**Product**
A tumbling, dancing robot kit: a small two-legged toy robot that a child builds. It then walks or dances, bows, swings its arms and tumbles.

**Who needs it, and why**
- Children from eight years, who want a robot that keeps going after it falls.
- Our customer is a toy company that sells through chain stores. The chains reopen the price every year, so this is a cheap product and cost weighs heavily in every choice.

**Volume**
- 100,000 kits a year.

**Size and mass**
- Standing with its arms down, at any point of its stride: at most 230 mm high, 130 mm wide and 100 mm deep.
- At most 200 g with its cells.

**Power**
- Two AA cells (IEC R6), 3 V. They are up to 14.5 mm thick and 49.2 to 50.5 mm long.
- At least 5 hours of walking on one set of alkaline cells.

**What it must do**
- Walk on hard floors for at least 15 s without falling.
- Dance instead, when its owner chooses.
- After a fall on its face or back, stand up unaided within 20 s.

**Use and abuse**
- Indoors, on tables and hard floors. It falls over all the time, and nothing may break or come off.
- A child will hold an arm or a leg while it runs. That must do no damage.

**Building and upkeep**
- An eight-year-old finishes the kit without tools or glue.
- Changing the cells takes a small screwdriver at most.

**Standards**
- Toy safety to EN 71-1, and electric toys to IEC 62115.

**Open**
- Processes and suppliers are free.

The designer's answer:

**Falling is part of the job**

The robot needs three powered motions: legs that step, a waist that folds and straightens, and arms that push it off the floor. I aim at 172 g, or 1.7 N.

- **Waist:** the hardest case is the legs held out level. Boots and cells of 69 g at up to 91 mm, and legs of 23 g at about 55 mm, ask about 74 mN m.
- **Shoulders:** half the weight on a hand 91 mm away is 0.84 N × 91 mm = 77 mN m.
- **Falls:** I take ten times the weight, 17 N.

**One motor or three**

A motor for each motion is the obvious layout. A 130-size motor weighs 17 g, so two more would bring the robot to 206 g, over the limit, before any control board. One motor that always turns the same way does everything here. It sits in the hip and drives through module 0.5 spur gears.

The first three stages turn a shift shaft in the torso, at 40/10 × 38/12 × 12/12 = 12.7 to 1. A 10-tooth pinion on that shaft drives a 56-tooth crank gear, 71 to 1 in all. At 4,700 rpm the cranks turn at 66 rpm. The idler runs loose on the waist axis, so its meshes stay intact when the torso folds.

**Telling a fall from a step**

A timing cam could fold the waist every few steps, but it would also do so while the robot stands. So the fall itself has to trigger the change. Rods stick out of the belly and the back. A fall pushes one in by 1.9 or 1.6 mm, which tips a rocker and lifts a needle out of a worm on the shift shaft. A spring then slides the shaft 4.8 mm to the right. A strip hanging from the rocker to the right shin sets the needle back. The worm, with a lead of 1.7 mm, draws the shaft home in 2.8 turns.

**Folding and rising without reversing**

The sliding pinion meets three sets of teeth:

- Drawn in, it drives the crank gear.
- Shifted out, it rolls round a fixed outside arc of 14 mm radius and folds the torso.
- On its way back it enters a fixed inside arc of 19 mm radius, which turns the torso the other way and raises it.

The pinion is 2.5 mm wide and the fixed arcs lie 2.8 mm apart, so it never holds both.

The motor stalls at 1.5 mN m. With three quarters of that passing the gears, folding gets 1.5 × 71 × 0.75 = 80 mN m, and straightening, at 96 to 1, gets 108. Folding has little in hand over 74 mN m, so it almost stalls under the worst load. That is at 3 V: below 3 × 74/80 = 2.8 V, well within the cells' life, it does stall.

At stall the tooth force is 80/14 = 5.7 N. On the 1.7 mm of outside arc that the pinion covers, this gives 5.7/(1.7 × 0.5 × 0.2) = 34 MPa. Acetal stands about 60 MPa.

**Legs that step, boots that carry the cells**

Each leg hangs on a crank pin with 4 mm throw and slides on a guide pin 31 mm below the waist. The foot therefore rises and falls 8 mm and swings about 4 × 54/31 = 7 mm each way. The left crank wheel has two sockets. One sets the legs opposed to walk, the other in step to dance.

Cells in the torso would need no leads through the ankles. But 46 g lifted from 9 to about 120 mm would raise the centre of mass by 46 × 111/172 = 30 mm. They go in the boots. Each boot is 68 × 30 mm and stands on a rubber heel pad and a tyred wheel.

**Arms that may be held**

Three more stages make 428 to 1 at the shoulders. Unprotected, a stalled motor would put roughly 0.4 N m there. That is 42 N at the shoulder gear's 9.5 mm radius, and about 120 MPa in its 2.8 mm wide mesh, so the teeth would strip. Six sprung dogs between two of the gears slip first, at 13 N mm. With losses that is 0.14 N m at the shoulders, nearly twice the 77 mN m needed.

The arms hang loose on the shaft's sleeves, and a hook pushes each one round. Their inner faces are 88 mm apart, so they pass 3.5 mm outside the ankles when the robot folds.

The shoulder shaft is 2 mm C45 wire. Half a fall, 8.5 N on an arm whose bearing is centred 42 mm outside the frame, bends it to about 455 MPa, too near the limit of the soft steel used for the other shafts. Cold-drawn C45 yields at about 565 MPa.

**Forty moulded pieces**

At this volume, injection moulding suits all 40 kinds of plastic piece that we make. It also forms the snaps, pegs and bearings, which saves screws.

- **Shells and frames** are ABS, mostly 1.2 to 1.6 mm thick and drafted. Pegs crush fine ribs in their sockets, so the fit doesn't depend on a tight bore.
- **Gears, rocker and rods** are acetal, which runs on steel and ABS with little or no grease. Gates stay off the faces that take thrust.
- **Frames** need slides for their crosswise bores. The other pieces are kept to simple partings where possible.
- **Shafts and gear pins** are cut or headed from 2 mm wire, and knurled or flatted where they grip. The needle is cut from 0.8 mm wire.
- **Contacts** are stamped from 0.2 mm stainless spring steel, with each tongue bent 0.9 mm further out than the model draws it. As drawn it only just meets a 50.3 mm cell, and a 49.2 mm one would leave a gap of 0.55 mm at each end. Springs are coiled, and the heel pads are cut from rubber sheet.

**Bought parts and wiring**

I buy the motor, plug and socket, fuses, screws, O-ring tyres, detent ball and thrust washer. The motor has a slow winding that takes 0.12 A walking and 0.45 A stalled.

The cells are in series. Leads of 0.9 mm leave through each boot's crown, come out above the calf and pass over a hook on the hip. One from each boot goes to the plug, and a third links the boots. Each boot has a resettable fuse between its cell and one of the leads. It holds 0.7 A, so a stall doesn't trip it but a short does. The switch is a button in the left toe, whose blade wedges the contact off its cell.

**Factory work, then the child's**

The factory fills the torso frame with rocker, gears and shift shaft, and screws on its cover. The motor clicks into the hip. One steel shaft then joins hip and torso and carries both cranks. The two arcs sit on dowels under two screws.

The child hooks and pins the legs, hangs the strip, and presses on chest, arms, back and head. To hook on the right leg, the outer arc has to be sprung aside by 1.3 mm: the blade is 1.6 mm thick and the gap past the peg is 0.3 mm. For new cells, two catches at the ends of each sole are pressed in from outside.

**Check against the brief**

The model doesn't yet have any of the changes that this list calls for: it still has the first motor, gearing, arms, arcs, torso frame, cell walls, heels and pads, and plain acetal teeth.

- **Height:** met, about 208 mm of 230 mm with the cranks at their lowest.
- **Width and depth:** width isn't shown: it is 114 mm of 130 mm with the robot upright, but about 130 mm at a sideways roll of 12°, which the soles allow for in a stride, because one shoulder and the opposite hand then lie further apart. The roll must be measured, and the hands made shallower if it passes 11°. Depth isn't shown: it is about 91 mm of 100 mm with the hip upright, but each degree of backward lean adds 115 × 0.0175 = 2 mm. The lean in a stride must be measured, and the back rod shortened if it passes 4.5°.
- **Mass:** met, 172 g of 200 g.
- **Cells:** thickness met, 14.6 mm in the saddles for 14.5 mm. The longest cell, less its 1 mm nub, needs 49.5 mm of the 49.55 mm between the walls. Moulding varies by more than that, so the heel walls must move back. On a 49.2 mm cell each tongue should still press by 0.9 − 0.55 = 0.35 mm. To be tested.
- **5 hours:** expected, 2,000 mAh / 0.12 A = 17 h. To be tested.
- **15 s of walking:** to be tested.
- **Dancing:** not met. Moving one pin sets it, but I expect the robot to topple backward within seconds. The boots' heels and pads must reach further back, and since it is the swing that tips it, only trial dances can show how far. Their weight eats into the waist's 6 mN m in hand, which rests on a guessed gear loss and leaves out the fuses' resistance, so the fold must be tried with them on.
- **Standing up within 20 s:** not met. I expect only about half the falls to end that way; in the others it goes on tumbling. A fall catches the arms at any angle, so arm length and depth of fold must be tried at each until every fall ends upright within 20 s; that may cost new arms, new arcs and a new torso frame, whose ribs end the fold. The waist also needs more reduction or a stronger motor, to fold on part-used cells.
- **Falls:** to be tested.
- **Held limbs:** not met for the legs. The clutch protects the arms: at 0.14 N m their mesh bears 120 × 0.14/0.4 = 42 MPa, against 60 MPa. A leg stalls the motor, which should bear its 1.35 W. While the pinion is leaving an arc, less than 1 mm of tooth may carry the load, and a stall there could damage it: 0.9 mm already bears 5.7/(0.9 × 0.5 × 0.2) = 63 MPa. The crank gear takes the same load on as little tooth while the pinion slides onto it. So the sliding pinion, the crank gear and both arcs need stronger teeth, perhaps metal ones set in acetal so that the arcs still spring, which will cost more. How to set them, and how little overlap they can stand, has to be worked out, then tested by stalling the motor at each overlap.
- **Building without tools:** to be tested with children. The joints left to them are snaps and push fits, but the sprung arc is an awkward step. If they can't manage it, the factory must hook on that leg.
- **Cell change:** met, with fingers or a thin screwdriver.
- **EN 71-1 and IEC 62115:** to be tested. Both leads of each cell cross one ankle unsleeved, so worn insulation could short that cell and, without a fuse between them, burn a child. The price of cells in the boots is therefore two fuses, one inside each boot.
- **Cost:** not costed. Forty moulds are the main risk in the price talks.

design.py (build123d, millimetres) builds the pieces and their assembly, and ends with product, the parts list, where each made piece names the folder of its shop programs. Its other words: bodies: what moves as one, the first standing still; joins: how the copies of a body hold; joints: a tree, each at 0 in the pose drawn; stops: copies that meet at the end of a range; loops: pins that close a linkage; couples: gears, screws, belts and cables; followers: pushed along until they touch; springs: their two ends; cables: drawn only; order: each copy with the way it comes from, and how far; show: about six seconds of the product at work; along: threaded on before the wire is fixed; pushed: stays until it is moved on; bends: pressed aside as the other moves; yearly: how many are made in a year; spec: the ratings, loads, sizes and flows of such a product; turn: leaves its place by turning; drives: what moves each axis; tools: tool points with their payload; balances: it walks, flies, swims or balances. Part 1 of 3:

FILE: design.py
"""Tumbling robot kit: a toy biped that one motor makes walk, dance, fold at the waist and swing its arms."""

import math
from functools import cache

from build123d import *


# All turning axes lie along X. The robot faces -Y, and its left hand is at +X.
# Outlines are corners (u, v) or (u, v, radius): (y, z) seen along X, (x, z) along Y, (x, y) along Z.
# A pair named ..._X, ..._Y or ..._Z is the span of a feature along that axis.

# Mouldings and fits
WALL, HEAD_WALL, LIMB_WALL = 1.2, 1.6, 1.6
DRAFT = 0.8
SHAFT = 2.0
RUNNING = SHAFT + 0.15  # the shafts run greased in moulded holes
CRUSH = 0.2  # interference of a push fit, across the ribs of its socket
PRESSED = SHAFT - 0.03  # on a knurl
PLAY, LEAD_IN = 0.2, 0.3
FLAT_AT = 0.7  # from the axis to the flat that clocks a crank or a sleeve on its shaft
SCREW_PILOT, SCREW_HOLE, SCREW_BOSS = 1.6, 2.2, 4.4  # for 2 mm thread-forming screws
PEG, PEG_LENGTH, PEG_SOCKET = 2.6, 2.8, 4.8

# Gears
MODULE, PRESSURE_ANGLE, BACKLASH = 0.5, 20, 0.12
PINION_TEETH, SMALL_TEETH = 10, 12
IDLER_TEETH, LONG_TEETH, CRANK_TEETH = 40, 38, 56
RED_TEETH, WHITE_TEETH, SHOULDER_TEETH = 32, 40, 38
RING_TEETH = CRANK_TEETH + 2 * PINION_TEETH
PINION_WIDTH, SMOOTH_PRESSED, HUB = 2.5, 1.94, 4.4  # this bore grips a smooth shaft
MOTOR_PINION_X, SHIFT_PINION_X = 14.9, -21.9
WASHER, WASHER_X = (2.1, 3.6, 0.25), SHIFT_PINION_X + PINION_WIDTH  # the shift spring's seat, so that its end doesn't score the turning pinion
IDLER_X = (9.9, 12.0, 15.45, 16.85)  # hub, pinion, wheel
LONG_X, LONG_SHIFT = (6.2, 13.4, 14.9), 0.15  # pinion, wheel; profile shift
RED_X = (1.7, 4.6, 7.0, 9.4)  # hub, wheel, clutch pinion
WHITE_X = (3.8, 7.2, 8.6, 11.8)  # hub, wheel, pinion
SHOULDER_X = (8.8, 11.6, 13.4)  # wheel, hub
SHIFT_GEAR_X = (5.8, 12.9)
CRANK_GEAR_X = (-18.9, -20, -21.9, -24.7)  # hub, wheel, peg
CRANK_WHEEL_X = (17.0, 20.4, 21.9)  # sockets, disc
CRANK_WHEEL_D, THROW, CRANK_PEG = 21, 4, 3.2  # with more throw it rocks over sideways
CRANK_SHAFT, SHIFT_SHAFT, SHOULDER_SHAFT = (-21.8, 43.5), (-25.5, 38.4), (-43.5, 87)  # right end, length
LONG_PIN, SHORT_PIN, PIN_HEAD = 25, 19, (3.5, 0.8)
WORM_X, WORM_ROOT, WORM_TIP, WORM_LEAD, WORM_TURNS = (-9.7, -2.6), 2.3, 3.3, 1.7, 3.75
WORM_RIDGE, WORM_RUN_OUT = (0.8, 0.55), 0.2  # width at its foot and its crest; what the end face takes off the last of it
# Drawn in, the pinion covers the whole crank gear; shifted out, 1.7 mm of the bend sector.
# Between the two sectors it has 0.3 mm of neutral; coming in, it meets the stretch sector 0.3 mm before the crank gear.
SHIFT_TRAVEL, SHIFT_OVER = 4.8, LONG_X[1] - SHIFT_GEAR_X[1]

# The slip clutch between the red arm gear and its pinion lets go at 13 N mm, which is 0.14 N m at the shoulders
CLUTCH_D, CLUTCH_FACE, CLUTCH_DOGS, CLUTCH_DOG, CLUTCH_DOG_R = 12.4, 6.1, 6, (1.1, 0.45), (4.1, 5.9)  # dog: width, height
CLUTCH_HUB, CLUTCH_SEAT = 5.4, 5
GATE_NOTCH = (1.6, 0.6)  # width, depth; it sinks the gate's stub below the hub's end, which slides toward the frame

# Coil springs: outside diameter, wire, active coils, free length
SHIFT_SPRING = (2.9, 0.2, 8, 11.5)  # 0.8 N drawn in, 0.3 N shifted out
DETENT_SPRING = (2.4, 0.2, 6, 6.5)  # 0.7 N
CLUTCH_SPRING = (3.2, 0.3, 5, 7.2)  # 2.1 N, and 2.4 N over the dogs


def polar(radius, degrees, about=(0, 0)):
    return about[0] + radius * math.cos(math.radians(degrees)), about[1] + radius * math.sin(math.radians(degrees))


def bearing(a, b):
    return math.degrees(math.atan2(b[1] - a[1], b[0] - a[0]))


def centres(teeth_a, teeth_b):
    return MODULE * (teeth_a + teeth_b) / 2


def apex(a, from_a, b, from_b):
    """The point at these distances from a and b, on the right of the line from a to b."""
    base = math.dist(a, b)
    return polar(from_a, bearing(a, b) - math.degrees(math.acos((from_a**2 + base**2 - from_b**2) / (2 * from_a * base))), a)


def folded_on(plane_y, *ys):
    """Points (y, z) of the torso that lie on an upright face of the hip when the robot is fully folded."""
    angle = math.radians(LEAN + WAIST_FOLD)
    return [(y, (y * math.cos(angle) - plane_y) / math.sin(angle)) for y in ys]


# Axes, as (y, z) from the waist: the motor and guide pins in the hip, the others in the torso
WAIST_AT = (0, 0)
MOTOR_AT = polar(centres(PINION_TEETH, IDLER_TEETH), -37)
GUIDE_AT = (-4, -30.5)
SHIFT_AT = polar(centres(PINION_TEETH, CRANK_TEETH), 63)
LONG_AT = apex(WAIST_AT, centres(SMALL_TEETH, LONG_TEETH), SHIFT_AT, centres(SMALL_TEETH, SMALL_TEETH) + LONG_SHIFT)
RED_AT = polar(centres(SMALL_TEETH, RED_TEETH), 126, SHIFT_AT)
WHITE_AT = polar(centres(PINION_TEETH, WHITE_TEETH), 92, RED_AT)
SHOULDER_AT = polar(centres(SMALL_TEETH, SHOULDER_TEETH), 90, WHITE_AT)

LEAN, CRANK_ANGLE, ARM_SWING, WAIST_FOLD = 7, 101.5, 6, 128
LEG_LENGTH, ANKLE_HEIGHT, WAIST_Y = 85, 11.5, 8
CRANK_PIN_AT = polar(THROW, CRANK_ANGLE)
LEG_ANGLE = bearing(CRANK_PIN_AT, GUIDE_AT) + 90
ANKLE_AT = polar(LEG_LENGTH, LEG_ANGLE - 90, CRANK_PIN_AT)
WAIST_Z = ANKLE_HEIGHT - ANKLE_AT[1]

# Hip frame
RIGHT_CHEEK_X, LEFT_CHEEK_X, OUTRIGGER_X = (-18.7, -17.2), (8.2, 9.7), (20.4, 21.9)
HIP_WALL_Y, HIP_WALL_TOP, SHELF_Y, SHELF_Z = (0.9, 2.3), -2.8, (-2, 9), (-19.5, -18)
HIP_PARTING = 1.6
RIGHT_CHEEK = [(-4.5, 4.5, 4), (-12.5, -6.5, 3), (-20, -6.5, 2), (-26.8, -4.8, 2), (-25, -23.5, 1.2), (-14, -22, 7), (-11, -33, 4), (-11, -40.5, 2), (-1, -39, 4),
               (8.5, -19.6), (19.5, -19.6), (19.5, -15.8), (15.5, -15.8), (17, -13), (23, -12, 1), (23, -3.5, 1), (19, -3), (14, 2.5, 3), (4, 2.5, 2), (2.5, 4.5, 2)]
LEFT_CHEEK = [(-4.5, 4, 3.5), (-4.5, -7, 8), (SHELF_Y[0], -19.5), (9, -19.5), (20.5, -14, 6), (20.5, -1.5, 6), (12, 3, 6), (3, 4, 3)]
OUTRIGGER = [(SHELF_Y[0], -18), (-11, -26, 4), (-11, -37.5, 5), (0.5, -37.5, 5), (9, -18)]
HOOK_AT, HOOK, HOOK_REACH = (18.85, -17.7), (1.3, 3.8), 6
SECTOR_SCREWS = [(-17, -13.5), (-22.5, -10.5)]
SECTOR_DOWELS, DOWEL, DOWEL_FOOT = [(-13.2, -13.4), (-24.6, -7.2)], 2, 3  # they centre both sectors on the waist
MOTOR_X, MOTOR_D, MOTOR_FLATS = (-17, -12, 8), 20, 15  # 130 motor: end cap, can
MOTOR_FRONT_BOSS, MOTOR_REAR_BOSS, MOTOR_SHAFT_OUT = (6, 1.6), (10, 2), 9.5
MOTOR_TAGS = [(MOTOR_X[0] + 2.5, side * 5.5) for side in (-1, 1)]
MOTOR_MOUTH, MOTOR_THROATS = 50, (9.3, 5.5)  # the cradles open upward and back; the rear and the front boss click through these widths
SOCKET_SIZE, SOCKET_AT, PLUG_OUT = (8, 4.4, 7), (-10, 26, -12), 3

# Sectors
STRETCH_X = (-19, -20, -22.2, -25)  # rim, teeth, rim
STRETCH_PAD_X, BEND_X, BEND_RIB, BEND_RING = (-22.7, -25), (-25, -27), 1.3, (7.1, 8.4, 2.5)
STRETCH_ARC, BEND_ARC = (76, 209), (34, 188.3)  # the pinion runs off the first upright, and off the second at 124 degrees
BEND_PLAIN, BEND_RIB_ANGLE = 13.2, 195
STRETCH_BAND = (21.2, 22.2, 100)  # outer radius of the springy tail, of the rest, and the angle between them
STRETCH_GROOVE = (1.1, -4.5, 13)  # wall, lower and upper end
STRETCH_HOOK = [(20.3, 66), (19, 60), (20, 57.5), (19, 55), (21.3, 53), (22, 58), (21.2, 60), (21.2, 66)]  # the barbed tip of the tail, as (radius, angle)
STRETCH_RIM = [(0, 23.2), (-17, 22.5, 20), (-27.5, 3, 22), (-26.3, -12.5, 2), (-20.5, -8), (-22, 5, 18), (-12.5, 20, 17), (0, 20.6)]

# Torso frame and worm cover
FRAME_RIGHT_X, FRAME_LEFT_X, FRAME_TOP_X = (-15.7, -14.4), (-0.3, 1.0), (5.5, 6.8)
SHIFT_FITTED, CLUTCH_FITTED = FRAME_RIGHT_X[0] - WASHER_X - WASHER[2], CLUTCH_SEAT - FRAME_LEFT_X[1]
RED_BOSS_X, WHITE_BOSS_X, LONG_BOSS_X = (-2.3, FRAME_LEFT_X[1]), (FRAME_LEFT_X[0], WHITE_X[0] - PLAY), (FRAME_LEFT_X[1], LONG_X[0] - PLAY)  # they grip the pins' knurls
SHOULDER_THROAT, SHOULDER_KEEPERS_X = 1.85, (-13.3, 4.4)  # the shaft clicks in, and two ribs in the back keep it there
FRAME_WINDOW = [(-7.6, 9.5), (-3.9, 9.5), (-3.9, 12.4, 1.5), (-7.6, 12.4, 1.5)]
FRAME_STEP_Z, FRAME_TOP_Z, FRAME_HUB = 41, 54.5, 4.8
PLATE_Y, BOX_Y, BOX_Z = (-4.3, -3.1), (-8, -6.8), (6.9, 13, 17)
COVER_Y, COVER_Z, COVER_TAB_Y = (12.2, 13.4), (3.8, 25.5), (6, 7.2)
BOX_FLOOR = folded_on(HIP_WALL_Y[0] - PLAY, -4.4, BOX_Y[0])
FOLD_STOP, FOLD_STOP_X = folded_on(SHELF_Y[0], -7.5, -13.4), (-13.9, -10.4)  # two ribs that land on the hip's shelf
FRAME_SIDE = [(-8, 13), (-4.3, 17), (-4.3, 54.5), (2, 54.5, 1), (5, 52, 2), (5, 44.5, 2), (2.5, 42, 1), (4.5, 39, 2), (4.5, 27.5), (12.2, 25.5), (12.2, 1.4), (3.2, 1.4), (0, -0.6), (-3.7, 3.1), *BOX_FLOOR]
COVER_TAB_X = (-14.2, -2)
COVER_SCREWS = [(-6.5, 30), (-8.3, 7)]
COVER_TUBE, COVER_TUBE_TOP = (6.6, 4.4), 14.2
ROCKER_STOP_Y = 3.75
CHEST_PEGS, CHEST_PEG_FOOT, BACK_PEG, BACK_PEG_FOOT = [(-9.5, 50), (2.5, 45)], -8, (-1, 52), 6.5

# Sensors
ROD, ROD_TIP, ROD_TUBE = 2.6, 2.0, 5
BELLY_AT, BELLY_Y, BELLY_TUBE_END, BALL_D = (-12.9, 30.5), (-1.4, -40.5), -17, 7.4
BACK_AT, BACK_Y, BACK_TUBE_END, BACK_TIP = (-11.5, 20.3), (4.6, 34), 22, (4.6, 8)
ROCKER_X, ROCKER_PARTING, ROCKER_HUB, ROCKER_TRAVEL = (-14.3, RED_BOSS_X[0] - PLAY), -9, 4.6, 18
BELLY_LEVER_X, NEEDLE_ARM_X, LEG_ARM_X = (ROCKER_X[0], -11.6), (-13.2, -5.7), (ROCKER_PARTING, -5.7)
BELLY_TRAVEL, BACK_TRAVEL = 1.9, 1.6
NEEDLE_D, NEEDLE_LENGTH, NEEDLE_CHAMFER, SHAFT_CHAMFER = 0.8, 4.5, 0.15, 0.3
NEEDLE_X, NEEDLE_REACH = WORM_X[0] - NEEDLE_D / 2 - 0.02, 10.8
NEEDLE_DWELL, NEEDLE_IN_THREAD = 1.35, 5.4  # its tip from the shaft's axis behind the worm; degrees of the rocker from there to the thread's root
NEEDLE_ANGLE = bearing(RED_AT, SHIFT_AT) - math.degrees(math.acos(NEEDLE_REACH / math.dist(RED_AT, SHIFT_AT)))
NEEDLE_FOOT = math.sqrt(math.dist(RED_AT, SHIFT_AT) ** 2 - NEEDLE_REACH**2) - NEEDLE_DWELL - NEEDLE_LENGTH
NEEDLE_FACE, NEEDLE_BACK = -1.45, -4.55
NEEDLE_ARM = [(0, 1.4), (5.6, 1.4, 1), (9, NEEDLE_FACE, 1), (12.2, NEEDLE_FACE, 0.5), (12.2, NEEDLE_BACK, 0.5), (8, NEEDLE_BACK, 1.5), (4.3, -1.4, 1), (0, -1.4)]
# The detent goes over centre as the needle clears the worm's crest. It presses the needle into the thread with 2.5 N mm, against 1 N mm from the flank.
DETENT_X, DETENT_BALL, DETENT_FITTED, DETENT_LIFT, DETENT_CENTRE = -11.9, 2.5, 3.6, 0.5, 12
NOSE_R, NOSE_FLANK, NOSE_SIZE, NOSE_SLOT_Y, NOSE_SLOT_Z = 6.5, 30, (1.5, 2.4), -5.8, (RED_AT[1] - 2.6, RED_AT[1] + 2.1)
DETENT_Y = RED_AT[0] - (DETENT_BALL / 2 + NOSE_R * math.cos(math.radians(NOSE_FLANK))) / math.cos(math.radians(NOSE_FLANK - DETENT_CENTRE))
DETENT_FLOOR = DETENT_Y - math.sqrt((DETENT_BALL / 2) ** 2 - (DETENT_SPRING[0] / 2 - DETENT_SPRING[1]) ** 2) - DETENT_FITTED
STRIP_PEG_AT, STRIP_PEG, STRIP_EYE, LEG_ARM_HEIGHT = (-11.6, 17.3), 2, 3.8, 2.2
LEG_WINDOW_Z = (STRIP_PEG_AT[1] - STRIP_EYE / 2, 19.6)  # its sill is the rocker's stop
STRIP_X, STRIP_WIDTH, STRIP_LENGTH = (-5.5, -4.0), 5.4, 91  # a longer one props the folded robot up on its toes

# Chest and back
CHEST_Y, BACK_RIM_Y, SHELL_TOP = SHOULDER_AT[0], SHOULDER_AT[0] + 0.3, 57
CHEST = [(-17.3, SHELL_TOP, 3.5), (14, SHELL_TOP, 3.5), (14, 33, 30), (11.5, 11, 9), (-9, 11, 8), (-17.3, 30, 20)]
CHEST_DEPTH = [(11, 12.5), (38, 16.5), (57, 15)]
CHEST_PAD_Z, CHEST_PAD, CHEST_GUSSET = (41, 53), (0.9, 7), (10, 2.5)  # pads on both flanks: proud, long; gussets before the neck: long, high
CHEST_RIM = [(CHEST_Y, 40), (-8.3, 16), (-8.3, 5), (5, 5), (5, 40)]
CHEST_NOTCH = [(-3.7, 5), (-3.7, 37), (-5.8, 37), (-5.8, 25.8), (-9.8, 25.8, 1), (-9.8, 33.6, 2), (-25, 34.5), (-25, 5)]
BACK = [(-24, SHELL_TOP, 6), (21.5, SHELL_TOP, 7), (23.5, 32, 6), (12, 25, 5), (10.5, -0.5, 11), (-17, -0.5, 8.5), (-17.5, 27, 4), (-25, 33, 5)]
BACK_DEPTH = [(0, 18), (30, 19), (57, 16)]
BACK_RIM = [(BACK_RIM_Y - 5, 54), (BACK_RIM_Y, 54), (5, 52), (5, 36), (13.7, 27), (13.7, -5), (BACK_RIM_Y - 5, -5)]
GEAR_POD_R, GEAR_POD_X = 11.8, (7, 13.4)
NECK_Z, PRONG_GAP, PRONG, PRONG_BARB = 60.5, 7.4, (1.5, 3.4), 0.45

# Head
HEAD_X, HEAD_AT, HEAD_R, HEAD_FLOOR = -1, (CHEST_Y - 1, 79.5), 19.2, -15
NECK_GUSSET_X, NECK_GUSSET_REACH = 3.6, 9.5
NECK, EAR, EAR_X, VISOR_GAP = (18, 10), (10.5, 18), (19.4, 20.8), 3.8
FIN, FIN_THICK = [(-9.5, 15), (-0.8, 29.4, 2), (11, 25, 16), (19, 9, 8), (23.5, 2), (18.9, 1), (12, 10)], 1.6
HINGE_Y, HINGE_D = 23, 5.4
HEAD_PEG_X, HEAD_PEG, HEAD_POST = 15.2, 2.0, 4.2

# Arms, with x outward from the open side
ARMS_APART = 88  # centred on the legs, so that each arm passes 3.5 mm outside its ankle when the robot is folded
SHOULDER_CUP, ELBOW_CUP, HAND_CUP = (13.4, 13, 8.6), (11, 12, 7), (12, 11.5, 2.5)  # radius, height, edge radius; for the shoulder the third is the radius of its flat end
ELBOW_AT, HAND_AT, HAND_SLOT, HAND_SLOT_ANGLE = (19, -41), (1, -79.5), 2, -120
UPPER_ARM, UPPER_ARM_HEIGHT = [(-5.5, -4, 4), (7, 1, 4), (25, -18, 20), (25, -42, 4), (14.5, -46, 4), (-0.5, -26, 20)], 12.5
FOREARM, FOREARM_HEIGHT = [(13.5, -38, 4), (24.5, -43, 4), (22, -64, 20), (5, -80.5, 4), (-4, -75.5, 4), (2, -54.5, 20)], 11
SHOULDER_HOLE, ARM_HUB_X, ARM_HUB, JOURNAL, JOURNAL_PLAY, JOURNAL_DRAFT = 14, (0.5, 10), 7, 4.2, 0.15, 0.55
SLEEVE_D, SLEEVE_LENGTH, SLEEVE_MOUTH, SLEEVE_FLOOR = 5.4, 24, (3, 10), SHOULDER_SHAFT[0] + SHOULDER_SHAFT[1] - ARMS_APART / 2
SLEEVE_SLIT, SLEEVE_BARB = (1.1, 2), 0.45  # width and root
SLEEVE_FIN_R, SLEEVE_FIN_THICK, SLEEVE_HOOK_X = (4.6, 8), 2.2, (-3.5, 4)
SPOKE, SPOKE_X = 1.7, 4.5
ARM_RIB_ANGLE, FIN_BEHIND = -135, 16
ARM_FREE = 360 - 2 * FIN_BEHIND

# Legs, with x outward from the seam and z from the crank pin
SEAM_X, BLADE, SLOT_RIM = 22.2, 1.6, 3
PIN_TIP, PIN_NECK, PIN_HEAD_SIZE, PIN_FLUTES = (3, 4.8), (4, 3.5), (9, 11.5), 8  # diameter, length
RIDGE_Y, ANKLE_ROCK = (13.2, 20.8), (-3.5, 5)  # the leg leans back and forward so far; with more it topples as it straightens
SLOT_TRAVEL = 10
SLOT_Z = (SLOT_TRAVEL / 2 - math.hypot(*GUIDE_AT), -SLOT_TRAVEL / 2 - math.hypot(*GUIDE_AT))
LEFT_BLADE = [(-9, 7, 8), (9.5, 7, 8), (9.5, -22, 10), (7, -56), (-12, -56), (-14, -24, 10)]
RIGHT_BLADE = [(-4, 4.6, 4), (4, 4.6, 4), (8.8, -20, 20), (4.5, -56), (-14, -56), (-14, -27), (-8, -25, 4)]
LEFT_THIGH, LEFT_THIGH_HEIGHT = [(-10.5, -4, 4), (1, -5, 4), (-5, -24, 10), (-5, -48, 10), (4, -62, 5), (1, -74, 3), (-9, -74, 4), (-24.5, -55, 14), (-22, -28, 40)], [(-74, 11), (-45, 13), (-4, 12)]
RIGHT_THIGH, RIGHT_THIGH_HEIGHT = [(-21.5, -24.5, 2), (-7, -26.5, 3), (-5, -46, 10), (4, -60, 5), (1, -74, 3), (-9, -74, 4), (-25.5, -51, 9)], [(-74, 10), (-45, 11), (-24, 10)]
LEFT_KNEE, LEFT_KNEE_HEIGHT = [(-21.5, -34, 5), (-9, -34, 5), (-8, -50, 10), (3, -62, 5), (1, -74, 3), (-9, -74, 4), (-24.5, -55, 14)], 7.5
RIGHT_KNEE, RIGHT_KNEE_HEIGHT = [(-21, -27, 5), (-7.5, -27, 5), (-6.5, -48, 10), (3, -61, 5), (1, -74, 3), (-9, -74, 4), (-25.5, -51, 9)], 9
SCOOP, SCOOP_FLOOR = [(-30, -20), (4.2, -20), (4.2, -61.9, 1), (-10, -61.7, 25), (-30, -53.5)], 3.1
SCOOP_END, SCOOP_END_FLOOR = [(-3, -40), (17, -40), (17, -62.4, 1), (-3, -62.4, 1)], 5.2
BUTTOCK, BUTTOCK_HEIGHT = [(-9, -5.5, 4), (13, -5.5, 7), (13, -20.8, 7), (-9, -20.8, 4)], 13
CALF, CALF_HEIGHT = [(-8, -49, 7), (8, -49, 7), (13.5, -64, 12), (9.5, -78, 4), (-10, -78, 4)], 12
THIGH_LINES, THIGH_GROOVE = [[(-26, -22.5), (0, -18)], [(-26, -33.5), (0, -29)], [(-26, -55), (-14, -61, 12), (-5, -57)]], (0.8, 0.5)  # panel lines: width, depth
LEG_PEGS = [(-16, -46), (-4, -62)]
KNEE_Z = -50
SADDLE_HALF, SADDLE_WALL, SADDLE_GAP, FORK_R = 13.2, 1.4, (0.6, 2.4), 7.5
LOOP_Z, LOOP_REACH, LOOP_WIDTH, LOOP_EYE = -63.8, 26, 14, (12.5, 22.8, 7.6)
LEAD_D, LEAD_WAY, LEAD_Y, LEAD_EXIT_Y = 0.9, 3.4, 5, 8

# Boots, with the origin on the floor under the ankle
BOOT_X, BOOT_LENGTH, BOOT_WIDTH, BOOT_HEIGHT = 23.5, 68, 30, 21.5
SOLE_BEVEL = (1.5, 0.6)  # keeps the pad on the floor through the 12 degrees that the robot rolls in a stride
SOLE_Z, STUD, STUD_REACH = (0.5, 2.0), 3.6, 17
LATCH_WIDTH, LATCH_Y, LATCH_SILL = 6, (29.8, 32.2), 9  # the sole's catches stand in open recesses
COIN_SLIT = (13, 0.7)
CELL_D, CELL_LENGTH, CELL_NUB, CELL_Z = 14.3, 50.3, 1.2, 9.4  # AA cell, IEC R6: 49.2 to 50.5 long
CELL_WALLS = {-1: 24, 1: 25.55}  # at the toe and the heel; only a nub reaches past the toe walls, so a reversed cell is dead
CONTACT_Y, CONTACT_Z, CONTACT_WIDTH, CONTACT_THICK = 26.6, (2.05, 14.4), 10, 0.2  # contacts
CONTACT_HEIGHT, CONTACT_BEND_R, CONTACT_GAP = CONTACT_Z[1] - CONTACT_Z[0], 1.2, 0.6
TONGUE_WIDTH, TONGUE_ROOT, TONGUE_BENDS, TONGUE_LEGS = 3.6, 2.0, (12, 57), (6.7, 2.3)
TONGUE_FREE, CONTACT_HELD, CONTACT_BARB = 7, 10.2, (9, 0.35)
BUTTON_Y, BUTTON_STEM, BUTTON_SLIT, BUTTON_TRAVEL = -26, (3.2, 1.8), 1.1, 2
BUTTON_BOSS, BUTTON_BOSS_TOP, BUTTON_BOSS_BOTTOM, BUTTON_TIP = 6.2, 20.8, 16.9, 13.3  # pulled up, its blade lets the toe contact follow the shortest cell
BUTTON_NECK_Z, BUTTON_CLICK, BUTTON_BARB, BUTTON_GUIDE_Z = (15.2, 16.2), 0.35, 0.45, 12.8  # the neck that it clicks through, and the wall behind its blade
WHEEL_X, WHEEL_Y, TYRE, WHEEL_WIDTH, AXLE = 10, -15.5, (7, 1.5), 2.8, (1.85, 5.8)
AXLE_SEAT, AXLE_THROAT, AXLE_BLOCK = 2.0, 1.53, 4.5
AXLE_LIP, AXLE_HOOK = (0.8, 1.5), 0.4  # lip: from the axis down to its ramp and to the ramp's foot; hook: its reach past the axis
WHEEL_Z = TYRE[0] / 2 + TYRE[1]
PAD, PAD_Y = (3.6, 9, 3), 17
PAD_CORNER, PAD_SQUEEZE = 0.85, 0.4
FUSE, FUSE_TAB, FUSE_AT = (1.2, 12, 5), (0.15, 4.5, 4), (-9.5, -9.5, 5.4)  # its ribs end above the sole's rim
FUSE_RIBS, FUSE_GRIP = (0.9, 3.8), 0.03


def spot(axis, level, u, v):
    return Vector(*{"X": (level, u, v), "Y": (u, level, v), "Z": (u, v, level)}[axis])


def rectangle(u0, u1, v0, v1, radius=0):
    return [(u0, v0, radius), (u1, v0, radius), (u1, v1, radius), (u0, v1, radius)]


def centred(width, height, at=(0, 0), radius=0):
    return rectangle(at[0] - width / 2, at[0] + width / 2, at[1] - height / 2, at[1] + height / 2, radius)


def bar(a, b, width, radius=0):
    """The outline of a straight bar from a to b."""
    way = bearing(a, b)
    return [(*polar(width / 2, way + side, end), radius) for end, side in ((a, 90), (a, -90), (b, -90), (b, 90))]


def fan(first, last, radius=40):
    """The outline of a wedge about the origin, between two angles."""
    return [(0, 0), *(polar(radius, first + (last - first) * k / 4) for k in range(5))]


def contour(corners, axis, level, inset=0.0):
    """A closed wire through the corners, with their radii, moved inward by inset."""
    points = [Vector(c[0], c[1]) for c in corners]
    sense = math.copysign(1, sum(a.cross(b).Z for a, b in zip(points, points[1:] + points[:1])))
    bends = []
    for k, point in enumerate(points):
        before, after = (point - points[k - 1]).normalized(), (points[(k + 1) % len(points)] - point).normalized()
        turn = math.atan2(before.cross(after).Z, before.dot(after))
        point += Vector(0, 0, sense).cross(before + after) * (inset / (1 + before.dot(after)))
        radius = max(corners[k][2] - inset * math.copysign(1, turn * sense), 0.2) if corners[k][2:] and corners[k][2] else 0
        reach, bulge = radius * math.tan(abs(turn) / 2), radius / math.cos(turn / 2) - radius
        bend = (point - before * reach, point + (after - before).normalized() * bulge, point + after * reach) if radius else (point,)
        bends.append([spot(axis, level, p.X, p.Y) for p in bend])
    edges = []
    for bend, following in zip(bends, bends[1:] + bends[:1]):
        if len(bend) == 3:
            edges.append(Edge.make_three_point_arc(*bend))
        if (following[0] - bend[-1]).length > 1e-6:
            edges.append(Edge.make_line(bend[-1], following[0]))
    return Wire(edges)


def prism(corners, axis, start, end, draft=0.0, widest=None):
    """An outline extruded along an axis. With draft it narrows from start, or both ways from widest."""
    if not draft:
        return Solid.extrude(Face(contour(corners, axis, start)), spot(axis, end - start, 0, 0))
    levels = (start, end) if widest is None else (start, widest, end)
    slope = math.tan(math.radians(draft))
    return Solid.make_loft([contour(corners, axis, level, abs(level - levels[-2]) * slope) for level in levels], ruled=True)


def round_bar(diameter, axis, start, end, at=(0, 0), draft=0.0):
    """A cylinder along an axis; with draft it narrows toward its end."""
    plane, length = Plane(spot(axis, start, *at), z_dir=spot(axis, end - start, 0, 0)), abs(end - start)
    if not draft:
        return Solid.make_cylinder(diameter / 2, length, plane)
    return Solid.make_cone(diameter / 2, diameter / 2 - length * math.tan(math.radians(draft)), length, plane)


def turned(corners, axis, at=(0, 0)):
    """A half section (radius, level) revolved about an axis."""
    line = Axis(spot(axis, 0, *at), spot(axis, 1, 0, 0))
    plane = Plane(line.position, x_dir=spot(axis, 0, 1, 0), z_dir=spot(axis, 0, 1, 0).cross(line.direction))
    return Solid.revolve(Face(plane * contour(corners, "Z", 0)), 360, line)


def lead_in(diameter, axis, mouth, toward, at=(0, 0)):
    """The chamfer at the mouth of a hole."""
    return round_bar(diameter + 2 * LEAD_IN, axis, mouth, mouth + math.copysign(LEAD_IN, toward - mouth), at, 45)


def bore(diameter, mouth, end, at=(0, 0)):
    """A hole along X with a lead-in where its shaft enters."""
    step = math.copysign(LEAD_IN, end - mouth)
    return turned([(0, mouth), (diameter / 2 + LEAD_IN, mouth), (diameter / 2, mouth + step), (diameter / 2, end), (0, end)], "X", at)


def keyed(hole):
    """The hole with a flat at +Y."""
    return common(hole, prism(rectangle(-3, FLAT_AT, -3, 3), "X", -60, 60))


def peg(diameter, axis, foot, tip, at=(0, 0)):
    step = math.copysign(LEAD_IN, tip - foot)
    return turned([(0, foot), (diameter / 2, foot), (diameter / 2, tip - step), (diameter / 2 - LEAD_IN, tip), (0, tip)], axis, at)


def crush_socket(diameter, axis, mouth, end, at=(0, 0)):
    """The room for a round peg: it clears the wall and crushes six fine ribs, so the wall is hardly strained."""
    rib = ((diameter / 2 + 0.14, -10), ((diameter - CRUSH) / 2, 0), (diameter / 2 + 0.14, 10))
    ribbed = prism([polar(radius, 60 * k + angle, at) for k in range(6) for radius, angle in rib], axis, mouth, end)
    return ribbed.fuse(lead_in(diameter - CRUSH - 0.02, axis, mouth, end, at))


def socket_tube(axis, mouth, way, at, within=None):
    """A drafted tube for a peg's socket, cored out down to the wall that it stands on."""
    root = mouth + way * 15
    post = round_bar(PEG_SOCKET, axis, mouth, root, at, -1.2)
    return (common(post, within) if within else post).cut(round_bar(PEG - 0.4, axis, mouth, root, at, 1.2))


def height_at(heights, v):
    """One number, or the parabola through three (v, height)."""
    if not isinstance(heights, list):
        return heights
    return sum(h * math.prod((v - other) / (own - other) for other, _ in heights if other != own) for own, h in heights)


def limb(corners, heights, full, wall=0.0, way=1, count=18):
    """Half of a long limb on an outline in x = 0, lofted along Z through arched sections and rounded at both ends."""
    rim = contour(corners, "Z", 0, wall)
    points = [rim.position_at(k / 400) for k in range(401)]
    low, high = min(p.Y for p in points), max(p.Y for p in points)
    sections = []
    for k in range(count + 1):
        z = low + 0.3 + (high - low - 0.6) * (1 - math.cos(math.pi * k / count)) / 2
        edge = [a.X + (b.X - a.X) * (z - a.Y) / (b.Y - a.Y) for a, b in zip(points, points[1:]) if (a.Y < z) != (b.Y < z)]
        middle, half, height = (max(edge) + min(edge)) / 2, (max(edge) - min(edge)) / 2, height_at(heights, z) - wall
        height *= math.sqrt(1 - max(1 - min(z - low, high - z) / height, 0) ** 2)
        vault = []
        for angle in (math.pi * j / 12 for j in range(13)):
            size = (abs(math.cos(angle)) ** full + math.sin(angle) ** full) ** (-1 / full)
            rise = size * math.sin(angle)
            vault.append(Vector(way * ((height + 0.2) * rise - 0.2), middle + (half - 0.04 * rise * height) * size * math.cos(angle), z))
        sections.append(Wire([Edge.make_spline(vault, parameters=list(range(13))), Edge.make_line(vault[-1], vault[0])]))
    return common(Solid.make_loft(sections), prism(centred(200, 200), "X", 0, way * 30))


def mound(corners, axis, base, heights, full=2.6, wall=0.0, way=1, count=36):
    """A sculpted swelling on an outline, lofted through shrinking rings. heights: one number, or three (v, height).
    full: 2 is an egg, 5 nearly a box. With wall it gives the room inside."""
    rim = contour(corners, "Z", 0, wall)
    middle, points = Face(contour(corners, "Z", 0)).center(), [rim.position_at(k / count) for k in range(count)]

    def height(v):
        return height_at(heights, v) - wall

    rings = []
    for k in range(10):
        angle = math.pi / 2 * k / 10
        size = (math.cos(angle) ** full + math.sin(angle) ** full) ** (-1 / full)
        across, rise = size * math.cos(angle), size * math.sin(angle)
        ring = [middle + (p - middle) * (across * (1 - 0.04 * rise * height(p.Y) / (p - middle).length)) for p in points]
        ring = [spot(axis, base + way * rise * height(p.Y), p.X, p.Y) for p in ring]
        rings.append(Wire([Edge.make_spline(ring, periodic=True, parameters=list(range(count + 1)))]))
    return Solid.make_loft([*rings, Vertex(spot(axis, base + way * height(middle.Y), middle.X, middle.Y))])


def teeth(count, start, end, internal=False, shift=0):
    """An involute spur gear about X with a tooth at +Y; internal: the room inside a ring gear, with a gap at +Y."""
    pitch = MODULE * count / 2
    base = pitch * math.cos(math.radians(PRESSURE_ANGLE))
    root, tip = (pitch - 0.8 * MODULE, pitch + 1.25 * MODULE) if internal else (pitch - 1.25 * MODULE + shift, pitch + MODULE + shift / 3)
    thick = (math.pi * MODULE + (BACKLASH if internal else -BACKLASH)) / 2 + 2 * shift * math.tan(math.radians(PRESSURE_ANGLE))

    def involute(radius):
        angle = math.acos(min(base / radius, 1))
        return math.tan(angle) - angle

    def point(radius, tooth, side):
        half = math.degrees(thick / (2 * pitch) + involute(pitch) - involute(radius))
        return spot("X", start, *polar(radius, 360 * tooth / count + side * half))

    foot = base if base > root + 0.2 else root
    edges = []
    for k in range(count):
        for side in (-1, 1):
            edges.append(Edge.make_three_point_arc(*(point(r, k, side) for r in (foot, pitch, tip))))
            if foot > root:
                edges.append(Edge.make_line(point(root, k, side), point(foot, k, side)))
        edges += [Edge.make_line(point(tip, k, -1), point(tip, k, 1)), Edge.make_line(point(root, k, 1), point(root, k + 1, -1))]
    return Solid.extrude(Face(Wire(edges)), Vector(end - start, 0, 0))


def cut(*solids):
    add(list(solids), mode=Mode.SUBTRACT)


def keep(solid):
    add(solid, mode=Mode.INTERSECT)


def common(a, b):
    return a.intersect(b).solids()[0]


def cradle(diameter, mouth, at, angle, start, end):
    """A seat along X that a round part clicks into from that direction."""
    throat = polar(diameter / 2, angle, at)
    funnel = [polar(mouth / 2, angle + 90, at), polar(mouth / 2, angle + 90, throat), polar(12, angle + 20, polar(mouth / 2, angle + 90, throat)),
              polar(12, angle - 20, polar(mouth / 2, angle - 90, throat)), polar(mouth / 2, angle - 90, throat), polar(mouth / 2, angle - 90, at)]
    return [round_bar(diameter, "X", start, end, at), prism(funnel, "X", start, end)]


# Head


def head_ball(wall=0.0):
    return Solid.make_sphere(HEAD_R - wall)


def under_visor():
    """All that lies below the crown's rim, which rises toward the face."""
    slope = (VISOR_GAP - 0.3) / (2 * HEAD_R)
    return prism([(-20, VISOR_GAP + 1.5 * slope), (HEAD_R + 0.5, 0.3 - 0.5 * slope), (HEAD_R + 0.5, -30), (-20, -30)], "X", -25, 25)


def make_crown():
    with BuildPart() as crown:
        add(head_ball())
        add(prism(FIN, "X", -FIN_THICK / 2, FIN_THICK / 2))
        cut(under_visor(), head_ball(HEAD_WALL))
        for x in (-HEAD_PEG_X, HEAD_PEG_X):
            add(common(round_bar(HEAD_PEG + 0.8, "Z", 0, 15, (x, 0), -DRAFT), head_ball(HEAD_WALL / 2)))
            add(turned([(0, 0), (HEAD_PEG / 2, 0), (HEAD_PEG / 2, -PEG_LENGTH, 0.3), (0, -PEG_LENGTH)], "Z", (x, 0)))
        add(round_bar(HINGE_D, "X", -FIN_THICK / 2, FIN_THICK / 2, (HINGE_Y, 0)))
        cut(*cradle(SHAFT + 0.05, SHAFT - 0.6, (HINGE_Y, 0), -90, -1, 1))
        cut(prism(bar((HINGE_Y, 0), polar(6.5, 118, (HINGE_Y, 0)), 1, 0.45), "X", -1, 1))  # the slit that lets the clip spring
    return crown.part


def make_jaw():
    with BuildPart() as jaw:
        add(common(head_ball(), prism(centred(50, 50), "Z", HEAD_FLOOR, 0)))
        cut(common(head_ball(HEAD_WALL), prism(centred(50, 50), "Z", HEAD_FLOOR + HEAD_WALL, 1)))
        face = turned([(15.3, -9.8), (18.2, -2), (18.2, 0), (17.2, 0), (16.7, 4.8), (15.6, 4.8)], "Z")  # the band behind the visor slit
        add(common(face, prism(fan(205, 335), "Z", -12, 6)))
        add(prism(centred(*NECK, radius=1.5), "Z", HEAD_FLOOR, NECK_Z - HEAD_AT[1], DRAFT))
        gusset = [(0.5 - NECK[1] / 2, HEAD_FLOOR), (-NECK_GUSSET_REACH, HEAD_FLOOR), (-NECK[1] / 2 - 1, NECK_Z - HEAD_AT[1]), (0.5 - NECK[1] / 2, NECK_Z - HEAD_AT[1])]
        add([prism(gusset, "X", side * NECK_GUSSET_X - WALL / 2, side * NECK_GUSSET_X + WALL / 2) for side in (-1, 1)])
        cut(prism(centred(NECK[0] - 2 * WALL, NECK[1] - 2 * WALL, radius=0.5), "Z", HEAD_FLOOR, NECK_Z - HEAD_AT[1], -DRAFT))
        cut(prism(centred(PRONG_GAP + 2 * PRONG[0] + 0.2, PRONG[1] + 0.2, (0, CHEST_Y - PRONG[1] / 2 - HEAD_AT[0])), "Z", HEAD_FLOOR - 1, HEAD_FLOOR + 2))
        for side in (-1, 1):
            add(common(round_bar(HEAD_POST, "Z", 0, HEAD_FLOOR, (side * HEAD_PEG_X, 0), -DRAFT), head_ball(HEAD_WALL / 2)))
            cut(crush_socket(HEAD_PEG, "Z", 0, -PEG_LENGTH, (side * HEAD_PEG_X, 0)), round_bar(HEAD_PEG - 0.4, "Z", 0, -6, (side * HEAD_PEG_X, 0), DRAFT))
            with BuildSketch(Plane.YZ.offset(side * EAR_X[0]), mode=Mode.PRIVATE) as oval:
                Ellipse(EAR[0] / 2, EAR[1] / 2)
            ear = extrude(oval.sketch, amount=EAR_X[1] - EAR_X[0], dir=(side, 0, 0), mode=Mode.PRIVATE)
            add(common(ear, prism(rectangle(side * (EAR_X[0] + 0.01), side * (EAR_X[1] - 0.01), -8, 8), "Z", -12, 12, DRAFT, widest=0)))
            add(prism(rectangle(side * (HEAD_R - 0.8), side * (EAR_X[0] + 0.4), -2.5, 2.5), "Z", -1.5, 0))
            lug = prism([(HEAD_R - 0.8, 0), (HINGE_Y, 0), (HINGE_Y + 1, -2.4), (HEAD_R - 2.4, -8.2)], "X", 0, side * 3).fuse(round_bar(HINGE_D, "X", 0, side * 3, (HINGE_Y, 0)))
            add(common(lug, prism(rectangle(side * (FIN_THICK / 2 + 0.1), side * 2.4, 10, 30), "Z", -10, 5, DRAFT, widest=0)))
        add(round_bar(SHAFT, "X", -1.5, 1.5, (HINGE_Y, 0)))
    return jaw.part


# Chest and back


@cache
def chest_form(wall=0.0):
    return mound(CHEST, "Y", CHEST_Y, CHEST_DEPTH, 5, wall, -1, 48)


@cache
def back_form(wall=0.0):
    return mound(BACK, "Y", BACK_RIM_Y, BACK_DEPTH, 4.5, wall, 1, 56)


def gear_pod(rim, way, wall=0.0):
    """The hood over the top of the shoulder gear, on one side of the rim."""
    radius, left, right = GEAR_POD_R - wall, GEAR_POD_X[1] - wall, GEAR_POD_X[0] + wall
    drum = turned([(0, right), (radius, right + 0.2, 0.6), (radius, left - 0.2, 0.6), (0, left)], "X", (rim - way * 0.3, SHOULDER_AT[1]))
    return common(drum, prism(rectangle(0, 20, SHOULDER_AT[1] + 4 - wall, 70), "Y", rim, rim + way * 20))


def chest_reliefs():
    """Notches in the rim for the right sleeve, the shoulder gear's hub and a pin's head."""
    notches = ((SLEEVE_D + 0.8, -10, -40, SHOULDER_AT), (HUB + 0.8, 8, 40, SHOULDER_AT), (PIN_HEAD[0] + 1.5, 8, 40, WHITE_AT))
    return [prism([(y + 3, z - d / 2 - 0.3), (y - d / 2, z - d / 2, d / 2 - 0.3), (y - d / 2, z + d / 2, d / 2 - 0.3), (y + 3, z + d / 2 + 0.3)], "X", start, end) for d, start, end, (y, z) in notches]


def make_chest():
    barb_z = HEAD_AT[1] + HEAD_FLOOR + HEAD_WALL + 0.05
    with BuildPart() as chest:
        add(chest_form())
        add(gear_pod(CHEST_Y, -1))
        for (flank, *_), side in zip(CHEST, (-1, 1)):
            add(prism(rectangle(flank - side * 2, flank + side * CHEST_PAD[0], *CHEST_PAD_Z, 0.9), "Y", CHEST_Y, CHEST_Y - CHEST_PAD[1], 2.5))
        cut(chest_form(WALL))
        cut(gear_pod(CHEST_Y, -1, WALL))
        for at in CHEST_PEGS:
            add(socket_tube("Y", CHEST_PEG_FOOT, -1, at, chest_form(WALL / 2)))
            cut(crush_socket(PEG, "Y", CHEST_PEG_FOOT, CHEST_PEG_FOOT - PEG_LENGTH, at))
        add(common(prism(rectangle(HEAD_X - 9, HEAD_X + 7.5, FRAME_TOP_Z + 0.1, SHELL_TOP + 1), "Y", CHEST_Y - 20, CHEST_Y + 1, 0.55), chest_form(WALL / 2)))  # a thicker roof under the neck
        for side in (-1, 1):  # neck prongs, and the gussets that brace them
            inner, outer = HEAD_X + side * PRONG_GAP / 2, HEAD_X + side * (PRONG_GAP / 2 + PRONG[0])
            prong = [(inner, SHELL_TOP - 0.8), (outer, SHELL_TOP - 0.8), (outer, barb_z), (outer + side * PRONG_BARB, barb_z), (outer + side * PRONG_BARB, barb_z + 0.6), (outer - side * 0.5, barb_z + 3), (inner, barb_z + 3)]
            add(prism(prong, "Y", CHEST_Y, CHEST_Y - PRONG[1], 0.55))
            toe, top = CHEST_Y - CHEST_GUSSET[0], SHELL_TOP + CHEST_GUSSET[1]
            gusset = prism([(CHEST_Y - 1, SHELL_TOP - 1.5), (CHEST_Y - 1, top + 0.1), (CHEST_Y - PRONG[1] - 1, top), (toe, SHELL_TOP - 1.5)], "X", -9, 9)
            add(common(gusset, prism(centred(WALL, 20, ((inner + outer) / 2, SHELL_TOP)), "Y", CHEST_Y, toe, 0.55)))
        add(prism(rectangle(HEAD_X - 1.2, HEAD_X + 1.2, SHELL_TOP - 0.8, NECK_Z + 3.5), "Y", CHEST_Y, CHEST_Y - PRONG[1], 0.55))
        for side in (-1, 1):
            x = HEAD_X + side * (NECK[0] - WALL) / 2
            add(prism(rectangle(x - 0.7, x + 0.7, SHELL_TOP - 0.9, NECK_Z), "Y", CHEST_Y, CHEST_Y - 5.5, 0.55))
        cut(prism(CHEST_RIM, "X", -30, 30))
        cut(prism(CHEST_NOTCH, "Y", 5, -25))
        cut(*chest_reliefs())
    return chest.part


def make_back():
    with BuildPart() as back:
        add(back_form())
        add(gear_pod(BACK_RIM_Y, 1))
        cut(back_form(WALL))
        cut(gear_pod(BACK_RIM_Y, 1, WALL))
        cut(prism(BACK_RIM, "X", -30, 30), round_bar(COVER_TUBE[0] + 0.4, "Y", 12, COVER_TUBE_TOP + 0.3, COVER_SCREWS[1]))
        add(socket_tube("Y", BACK_PEG_FOOT, 1, BACK_PEG, back_form(WALL / 2)))
        cut(crush_socket(PEG, "Y", BACK_PEG_FOOT, BACK_PEG_FOOT + PEG_LENGTH, BACK_PEG))
        add(common(round_bar(PEG_SOCKET, "Y", COVER_TUBE_TOP, 22, COVER_SCREWS[1], -1.5), back_form(WALL / 2)))
        add(peg(COVER_TUBE[1], "Y", COVER_TUBE_TOP, COVER_TUBE_TOP - PEG_LENGTH, COVER_SCREWS[1]))
        for x in SHOULDER_KEEPERS_X:
            add(common(prism(centred(1.4, 5, (x, SHOULDER_AT[1])), "Y", 21, SHOULDER_AT[0] + SHAFT / 2 + PLAY, 0.55), back_form(WALL / 2)))
        cut(round_bar(2.2, "Y", COVER_TUBE_TOP - PEG_LENGTH, COVER_TUBE_TOP + 1.3, COVER_SCREWS[1], 1.5))
        cut(round_bar(ROD_TUBE + 0.4, "Y", 10, 25, BACK_AT))
    return back.part


# Arms


def cup(size, at, wall=0.0):
    radius, height, edge = (s - wall for s in size)
    return turned([(0, 0), (radius, 0), (radius - height * math.tan(math.radians(1.5)), height, edge), (0, height)], "X", at)


def shoulder_cup(wall=0.0):
    radius, height, flat = SHOULDER_CUP
    return turned([(0, 0), (radius - wall, 0), (radius - 0.3 - wall, 8.5 - wall / 2, 8), (flat - wall / 2, height - wall, 1), (0, height - wall)], "X")

def cup_web(radius, at):
    """A cup's wall where it crosses the hollow of the limb."""
    return turned([(radius - LIMB_WALL - 0.2, -1), (radius - 0.15, -1), (radius + 0.02, 14), (radius - LIMB_WALL - 0.6, 14)], "X", at)


@cache
def arm_forms(wall=0.0):
    """The shoulder, elbow and hand cups, and the upper arm and forearm between them."""
    cups = [shoulder_cup(wall), cup(ELBOW_CUP, ELBOW_AT, wall), cup(HAND_CUP, HAND_AT, wall)]
    return cups, [mound(UPPER_ARM, "X", 0, UPPER_ARM_HEIGHT, 2.6, wall), mound(FOREARM, "X", 0, FOREARM_HEIGHT, 2.6, wall)]


def hand_slot(width):
    return bar(polar(-width / 2, HAND_SLOT_ANGLE, HAND_AT), polar(HAND_CUP[0] + 4, HAND_SLOT_ANGLE, HAND_AT), width, 0.45 * width)


@cache
def make_left_arm():
    (cups, limbs), (cup_rooms, limb_rooms) = arm_forms(), arm_forms(LIMB_WALL)
    webs = [cup_web(size[0], at) for size, at in ((SHOULDER_CUP, (0, 0)), (ELBOW_CUP, ELBOW_AT), (HAND_CUP, HAND_AT))]
    with BuildPart() as arm:
        add(limbs)
        add(cups)
        for room in limb_rooms:
            cut(*room.cut(*webs).solids())
        cut(*cup_rooms)
        add(common(prism(hand_slot(HAND_SLOT + 2 * LIMB_WALL), "X", HAND_CUP[1], 0, DRAFT), cup(HAND_CUP, HAND_AT, LIMB_WALL / 2)))
        cut(prism(hand_slot(HAND_SLOT), "X", 0, HAND_CUP[1] + 1, -DRAFT))
        for k, edge in enumerate((ARM_HUB_X[0], SPOKE_X, SPOKE_X)):  # the sleeve's hook passes over two spokes and drives the tall one
            spoke = bar(polar(2, ARM_RIB_ANGLE + 120 * k), polar(SHOULDER_CUP[0], ARM_RIB_ANGLE + 120 * k), SPOKE)
            add(common(prism(spoke, "X", SHOULDER_CUP[1], edge, DRAFT), shoulder_cup(LIMB_WALL / 2)))
        add(round_bar(ARM_HUB, "X", ARM_HUB_X[1], ARM_HUB_X[0], draft=DRAFT))
        cut(round_bar(SHOULDER_HOLE, "X", ARM_HUB_X[1], SHOULDER_CUP[1] + 1), round_bar(JOURNAL + JOURNAL_PLAY, "X", 0, ARM_HUB_X[1], draft=JOURNAL_DRAFT))
        cut(lead_in(JOURNAL, "X", *ARM_HUB_X))
    return arm.part


def other_hand(piece):
    with BuildPart() as mirrored:
        add(piece)
        mirror(about=Plane.YZ, mode=Mode.REPLACE)
    return mirrored.part


def make_right_arm():
    return other_hand(make_left_arm())


def sleeve_bore(mouth):
    """It ends on the shoulder shaft's tip, and takes its flat."""
    throat = SLEEVE_MOUTH[1] - SLEEVE_LENGTH
    funnel = turned([(0, mouth), (SLEEVE_MOUTH[0] / 2, mouth), (SLEEVE_MOUTH[0] / 2, -SLEEVE_LENGTH + 0.01), (SHAFT / 2 + 0.1, throat), (0, throat)], "X")
    return [funnel, keyed(round_bar(SMOOTH_PRESSED, "X", throat, SLEEVE_FLOOR))]


def make_sleeve():
    """Pressed on the shoulder shaft. The arm clicks over its split end, and the hook of its fin (at +Y) drives the arm's tall spoke."""
    shoulder, neck, tip = ARM_HUB_X[0] - PLAY / 2, ARM_HUB_X[1] + PLAY / 2, SHOULDER_CUP[1]
    radius = JOURNAL / 2 - neck * math.tan(math.radians(JOURNAL_DRAFT))
    spoke = SPOKE / 2 - (tip - SLEEVE_HOOK_X[1]) * math.tan(math.radians(DRAFT))
    flank = [(r, (r * math.sin(math.radians(FIN_BEHIND)) - spoke) / math.cos(math.radians(FIN_BEHIND))) for r in SLEEVE_FIN_R]  # it lies flat on the spoke
    with BuildPart() as sleeve:
        add(turned([(0, -SLEEVE_LENGTH), (SLEEVE_D / 2, -SLEEVE_LENGTH, 0.4), (SLEEVE_D / 2, shoulder), (0, shoulder)], "X"))
        add(round_bar(JOURNAL, "X", 0, neck, draft=JOURNAL_DRAFT))
        for side in (-1, 1):  # pressed together, the barbs are no wider than the journal
            add(turned([(0, neck), (radius, neck), (radius, neck + 0.6), (radius - 0.6, tip), (0, tip)], "X", (side * SLEEVE_BARB, 0)))
        add(prism([(-8, 2), (SLEEVE_HOOK_X[0], SLEEVE_FIN_R[1] - 1), (-PLAY, SLEEVE_FIN_R[1] - 1), (-PLAY, 2)], "Z", -SLEEVE_FIN_THICK / 2, SLEEVE_FIN_THICK / 2))
        add(prism([*flank, *((r, -z) for r, z in reversed(flank))], "X", *SLEEVE_HOOK_X))
        cut(prism(rectangle(SLEEVE_SLIT[1], tip + 1, -SLEEVE_SLIT[0] / 2, SLEEVE_SLIT[0] / 2, 0.4), "Z", -3, 3, -DRAFT, widest=0))
        cut(*sleeve_bore(-SLEEVE_LENGTH))
    return sleeve.part


# Legs

SADDLE_PLACE = Pos(0, 0, -LEG_LENGTH) * Rot(-LEG_ANGLE, 0, 0)  # level when the robot stands


def arch(way, grow):
    """Half of the vault over the boot, outward (1) or inward (-1) of the seam."""
    base = SOLE_Z[1] - ANKLE_HEIGHT
    side, top = BOOT_X - SEAM_X + way * (BOOT_WIDTH / 2 + SADDLE_GAP[0] + grow), base + BOOT_HEIGHT + SADDLE_GAP[1] + grow
    return SADDLE_PLACE * prism([(0, base), (side, base), (side - way * 1.2, top - 0.25, 11.5 + grow), (0, top)], "Y", -30, 30)


def saddle_top(way):
    """The level floor on which a leg's hollow ends, over the vault."""
    top = SOLE_Z[1] - ANKLE_HEIGHT + BOOT_HEIGHT + SADDLE_GAP[1] + SADDLE_WALL + 0.1
    return SADDLE_PLACE * prism([(-way, 0), (way * 20, 0), (way * 20, top + 0.3), (-way, top)], "Y", -30, 30)


def leg_post(way, at):
    """A socket in the outer shell, or the foot of a peg in the inner one."""
    if way < 0:
        return round_bar(PEG + 0.8, "X", 1, -15, at, -DRAFT)
    return socket_tube("X", 0, 1, at)


def fork(way, inset=0.0):
    """The saddle's outline from the side."""
    half, tip = SADDLE_HALF - inset, FORK_R - inset
    corners = [(-half, 22), (half, 22), (half, 9, 12), (tip - 0.3, -tip, tip - 0.8), (0.3 - tip, -tip, tip - 0.8), (-half, 9, 12)]
    return SADDLE_PLACE * prism(corners, "X", 0, way * 22, DRAFT)


def left_thigh(wall):
    return limb(LEFT_THIGH, LEFT_THIGH_HEIGHT, 3, wall)


@cache
def leg_forms(left, way, wall=0.0):
    """The swellings of a leg's outer (1) or inner (-1) shell."""
    if way < 0:
        knee = (LEFT_KNEE, LEFT_KNEE_HEIGHT, 3) if left else (RIGHT_KNEE, RIGHT_KNEE_HEIGHT, 3)
        return [limb(*knee, wall, -1), mound(CALF, "X", 0, CALF_HEIGHT - 1.5, 2.4, wall, -1)]
    calf = mound(CALF, "X", 0, CALF_HEIGHT, 2.4, wall)
    if left:
        return [left_thigh(wall), calf, mound(BUTTOCK, "X", 0, BUTTOCK_HEIGHT, 2.6, wall)]
    return [limb(RIGHT_THIGH, RIGHT_THIGH_HEIGHT, 3.4, wall), calf]


def scoops(wall=0.0):
    """The way through the right shin for the belly sensor's ball when the robot folds, wherever the leg has stopped."""
    return [Solid.make_loft([contour(corners, "X", wall - floor, -wall), contour(corners, "X", -15, -wall - 0.3)], ruled=True)
            for corners, floor in ((SCOOP, SCOOP_FLOOR), (SCOOP_END, SCOOP_END_FLOOR))]


def slot_outline(width):
    return rectangle(-width / 2, width / 2, SLOT_Z[1] - width / 2 - PLAY, SLOT_Z[0] + width / 2 + PLAY, width / 2 - 0.01)


def lead_exit():
    """The notch by which the leads leave the top of the calf."""
    return prism(centred(3.4, 10, (LEAD_EXIT_Y, -52.5)), "X", 0, -2.8)


def leg_shell(left, way):
    """Half a leg, drawn as a left one. The inner half carries pegs, the outer one their sockets and the blade."""
    scooped = way < 0 and not left
    solid_parts = [saddle_top(way), *(leg_post(way, at) for at in LEG_PEGS), *(scoops(LIMB_WALL) if scooped else [])]
    with BuildPart() as shell:
        if way > 0:
            add(prism(LEFT_BLADE if left else RIGHT_BLADE, "X", 0, BLADE))
        for form in leg_forms(left, way):
            add(form)
        if scooped:
            cut(*scoops())
        for room in leg_forms(left, way, LIMB_WALL):
            cut(*room.cut(*solid_parts).solids())
        add(common(arch(way, SADDLE_WALL), fork(way)))
        cut(arch(way, 0))
        if way > 0:
            cut(*(crush_socket(PEG, "X", 0, PEG_LENGTH, at) for at in LEG_PEGS))
            add(prism(slot_outline(PIN_NECK[0] + 2.8), "X", BLADE, SLOT_RIM))
            cut(prism(slot_outline(PIN_NECK[0] + 0.3), "X", 0, SLOT_RIM))
            if left:
                add(round_bar(PIN_NECK[0] + 3, "X", BLADE, SLOT_RIM))
            cut(round_bar((PIN_NECK[0] if left else CRANK_PEG) + PLAY, "X", 0, SLOT_RIM))
        cut(SADDLE_PLACE * round_bar(STUD + 0.3, "X", 0, way * 25))
        cut(prism(rectangle(LEAD_Y - 2.2, LEAD_Y + 2.2, -73, -66), "X", 0, way * LEAD_WAY / 2 + (way > 0) * (BOOT_X - SEAM_X)))  # the leads' way through the saddle
        if way < 0:
            add([peg(PEG, "X", 0, PEG_LENGTH, at) for at in LEG_PEGS])
            cut(lead_exit())
    return shell.part


def make_left_outer_leg():
    with BuildPart() as shell:
        add(leg_shell(True, 1))
        width, depth = THIGH_GROOVE
        skin = left_thigh(depth)
        for line in THIGH_LINES:
            edges = [[(y, z + side * width / 2, *radius) for y, z, *radius in line] for side in (-1, 1)]
            cut(*prism(edges[0] + edges[1][::-1], "X", 0, 20).cut(skin, *leg_forms(True, 1)[1:], prism(LEFT_BLADE, "X", 0, SLOT_RIM)).solids())
    return shell.part


def make_left_inner_leg():
    return leg_shell(True, -1)


def make_right_outer_leg():
    return other_hand(leg_shell(False, 1))


def loop_outline():
    return [(-6, -LOOP_WIDTH / 2), (-LOOP_REACH, -LOOP_WIDTH / 2, LOOP_WIDTH / 2 - 0.5), (-LOOP_REACH, LOOP_WIDTH / 2, LOOP_WIDTH / 2 - 0.5), (-6, LOOP_WIDTH / 2)]


def loop_eye(top):
    return prism(rectangle(-LOOP_EYE[1], -LOOP_EYE[0], -LOOP_EYE[2] / 2, LOOP_EYE[2] / 2, 2.5), "Z", LOOP_Z - 2, top)


def make_right_inner_leg():
    with BuildPart() as shell:
        add(leg_shell(False, -1))
        loop = common(prism(loop_outline(), "Z", LOOP_Z - 2, LOOP_Z + 2), prism(centred(20, 1.8, (0, LOOP_Z)), "X", -5, -LOOP_REACH - 1, DRAFT))
        add(loop.cut(leg_forms(False, -1, LIMB_WALL / 2)[1]))
        cut(loop_eye(LOOP_Z + 2))
    return other_hand(shell.part)


def make_leg_pin():
    """Its neck starts at x = 0; the tip is pushed into the hip or the crank wheel."""
    head_d, head_length = PIN_HEAD_SIZE
    top = PIN_NECK[1] + head_length
    with BuildPart() as pin:
        add(turned([(0, -PIN_TIP[1]), (PIN_TIP[0] / 2 - 0.4, -PIN_TIP[1]), (PIN_TIP[0] / 2, 0.8 - PIN_TIP[1]), (PIN_TIP[0] / 2, 0), (PIN_NECK[0] / 2, 0), (PIN_NECK[0] / 2, PIN_NECK[1]),
                    (head_d / 2, PIN_NECK[1]), (head_d / 2 - 0.2, top, 0.4), (head_d / 2 - 1.7, top), (head_d / 2 - 1.9, PIN_NECK[1] + 1.6), (0, PIN_NECK[1] + 1.6)], "X"))
        cut(*(round_bar(1.3, "X", PIN_NECK[1], top, polar(head_d / 2 + 0.15, 360 * (k + 0.5) / PIN_FLUTES), -1) for k in range(PIN_FLUTES)))
    return pin.part
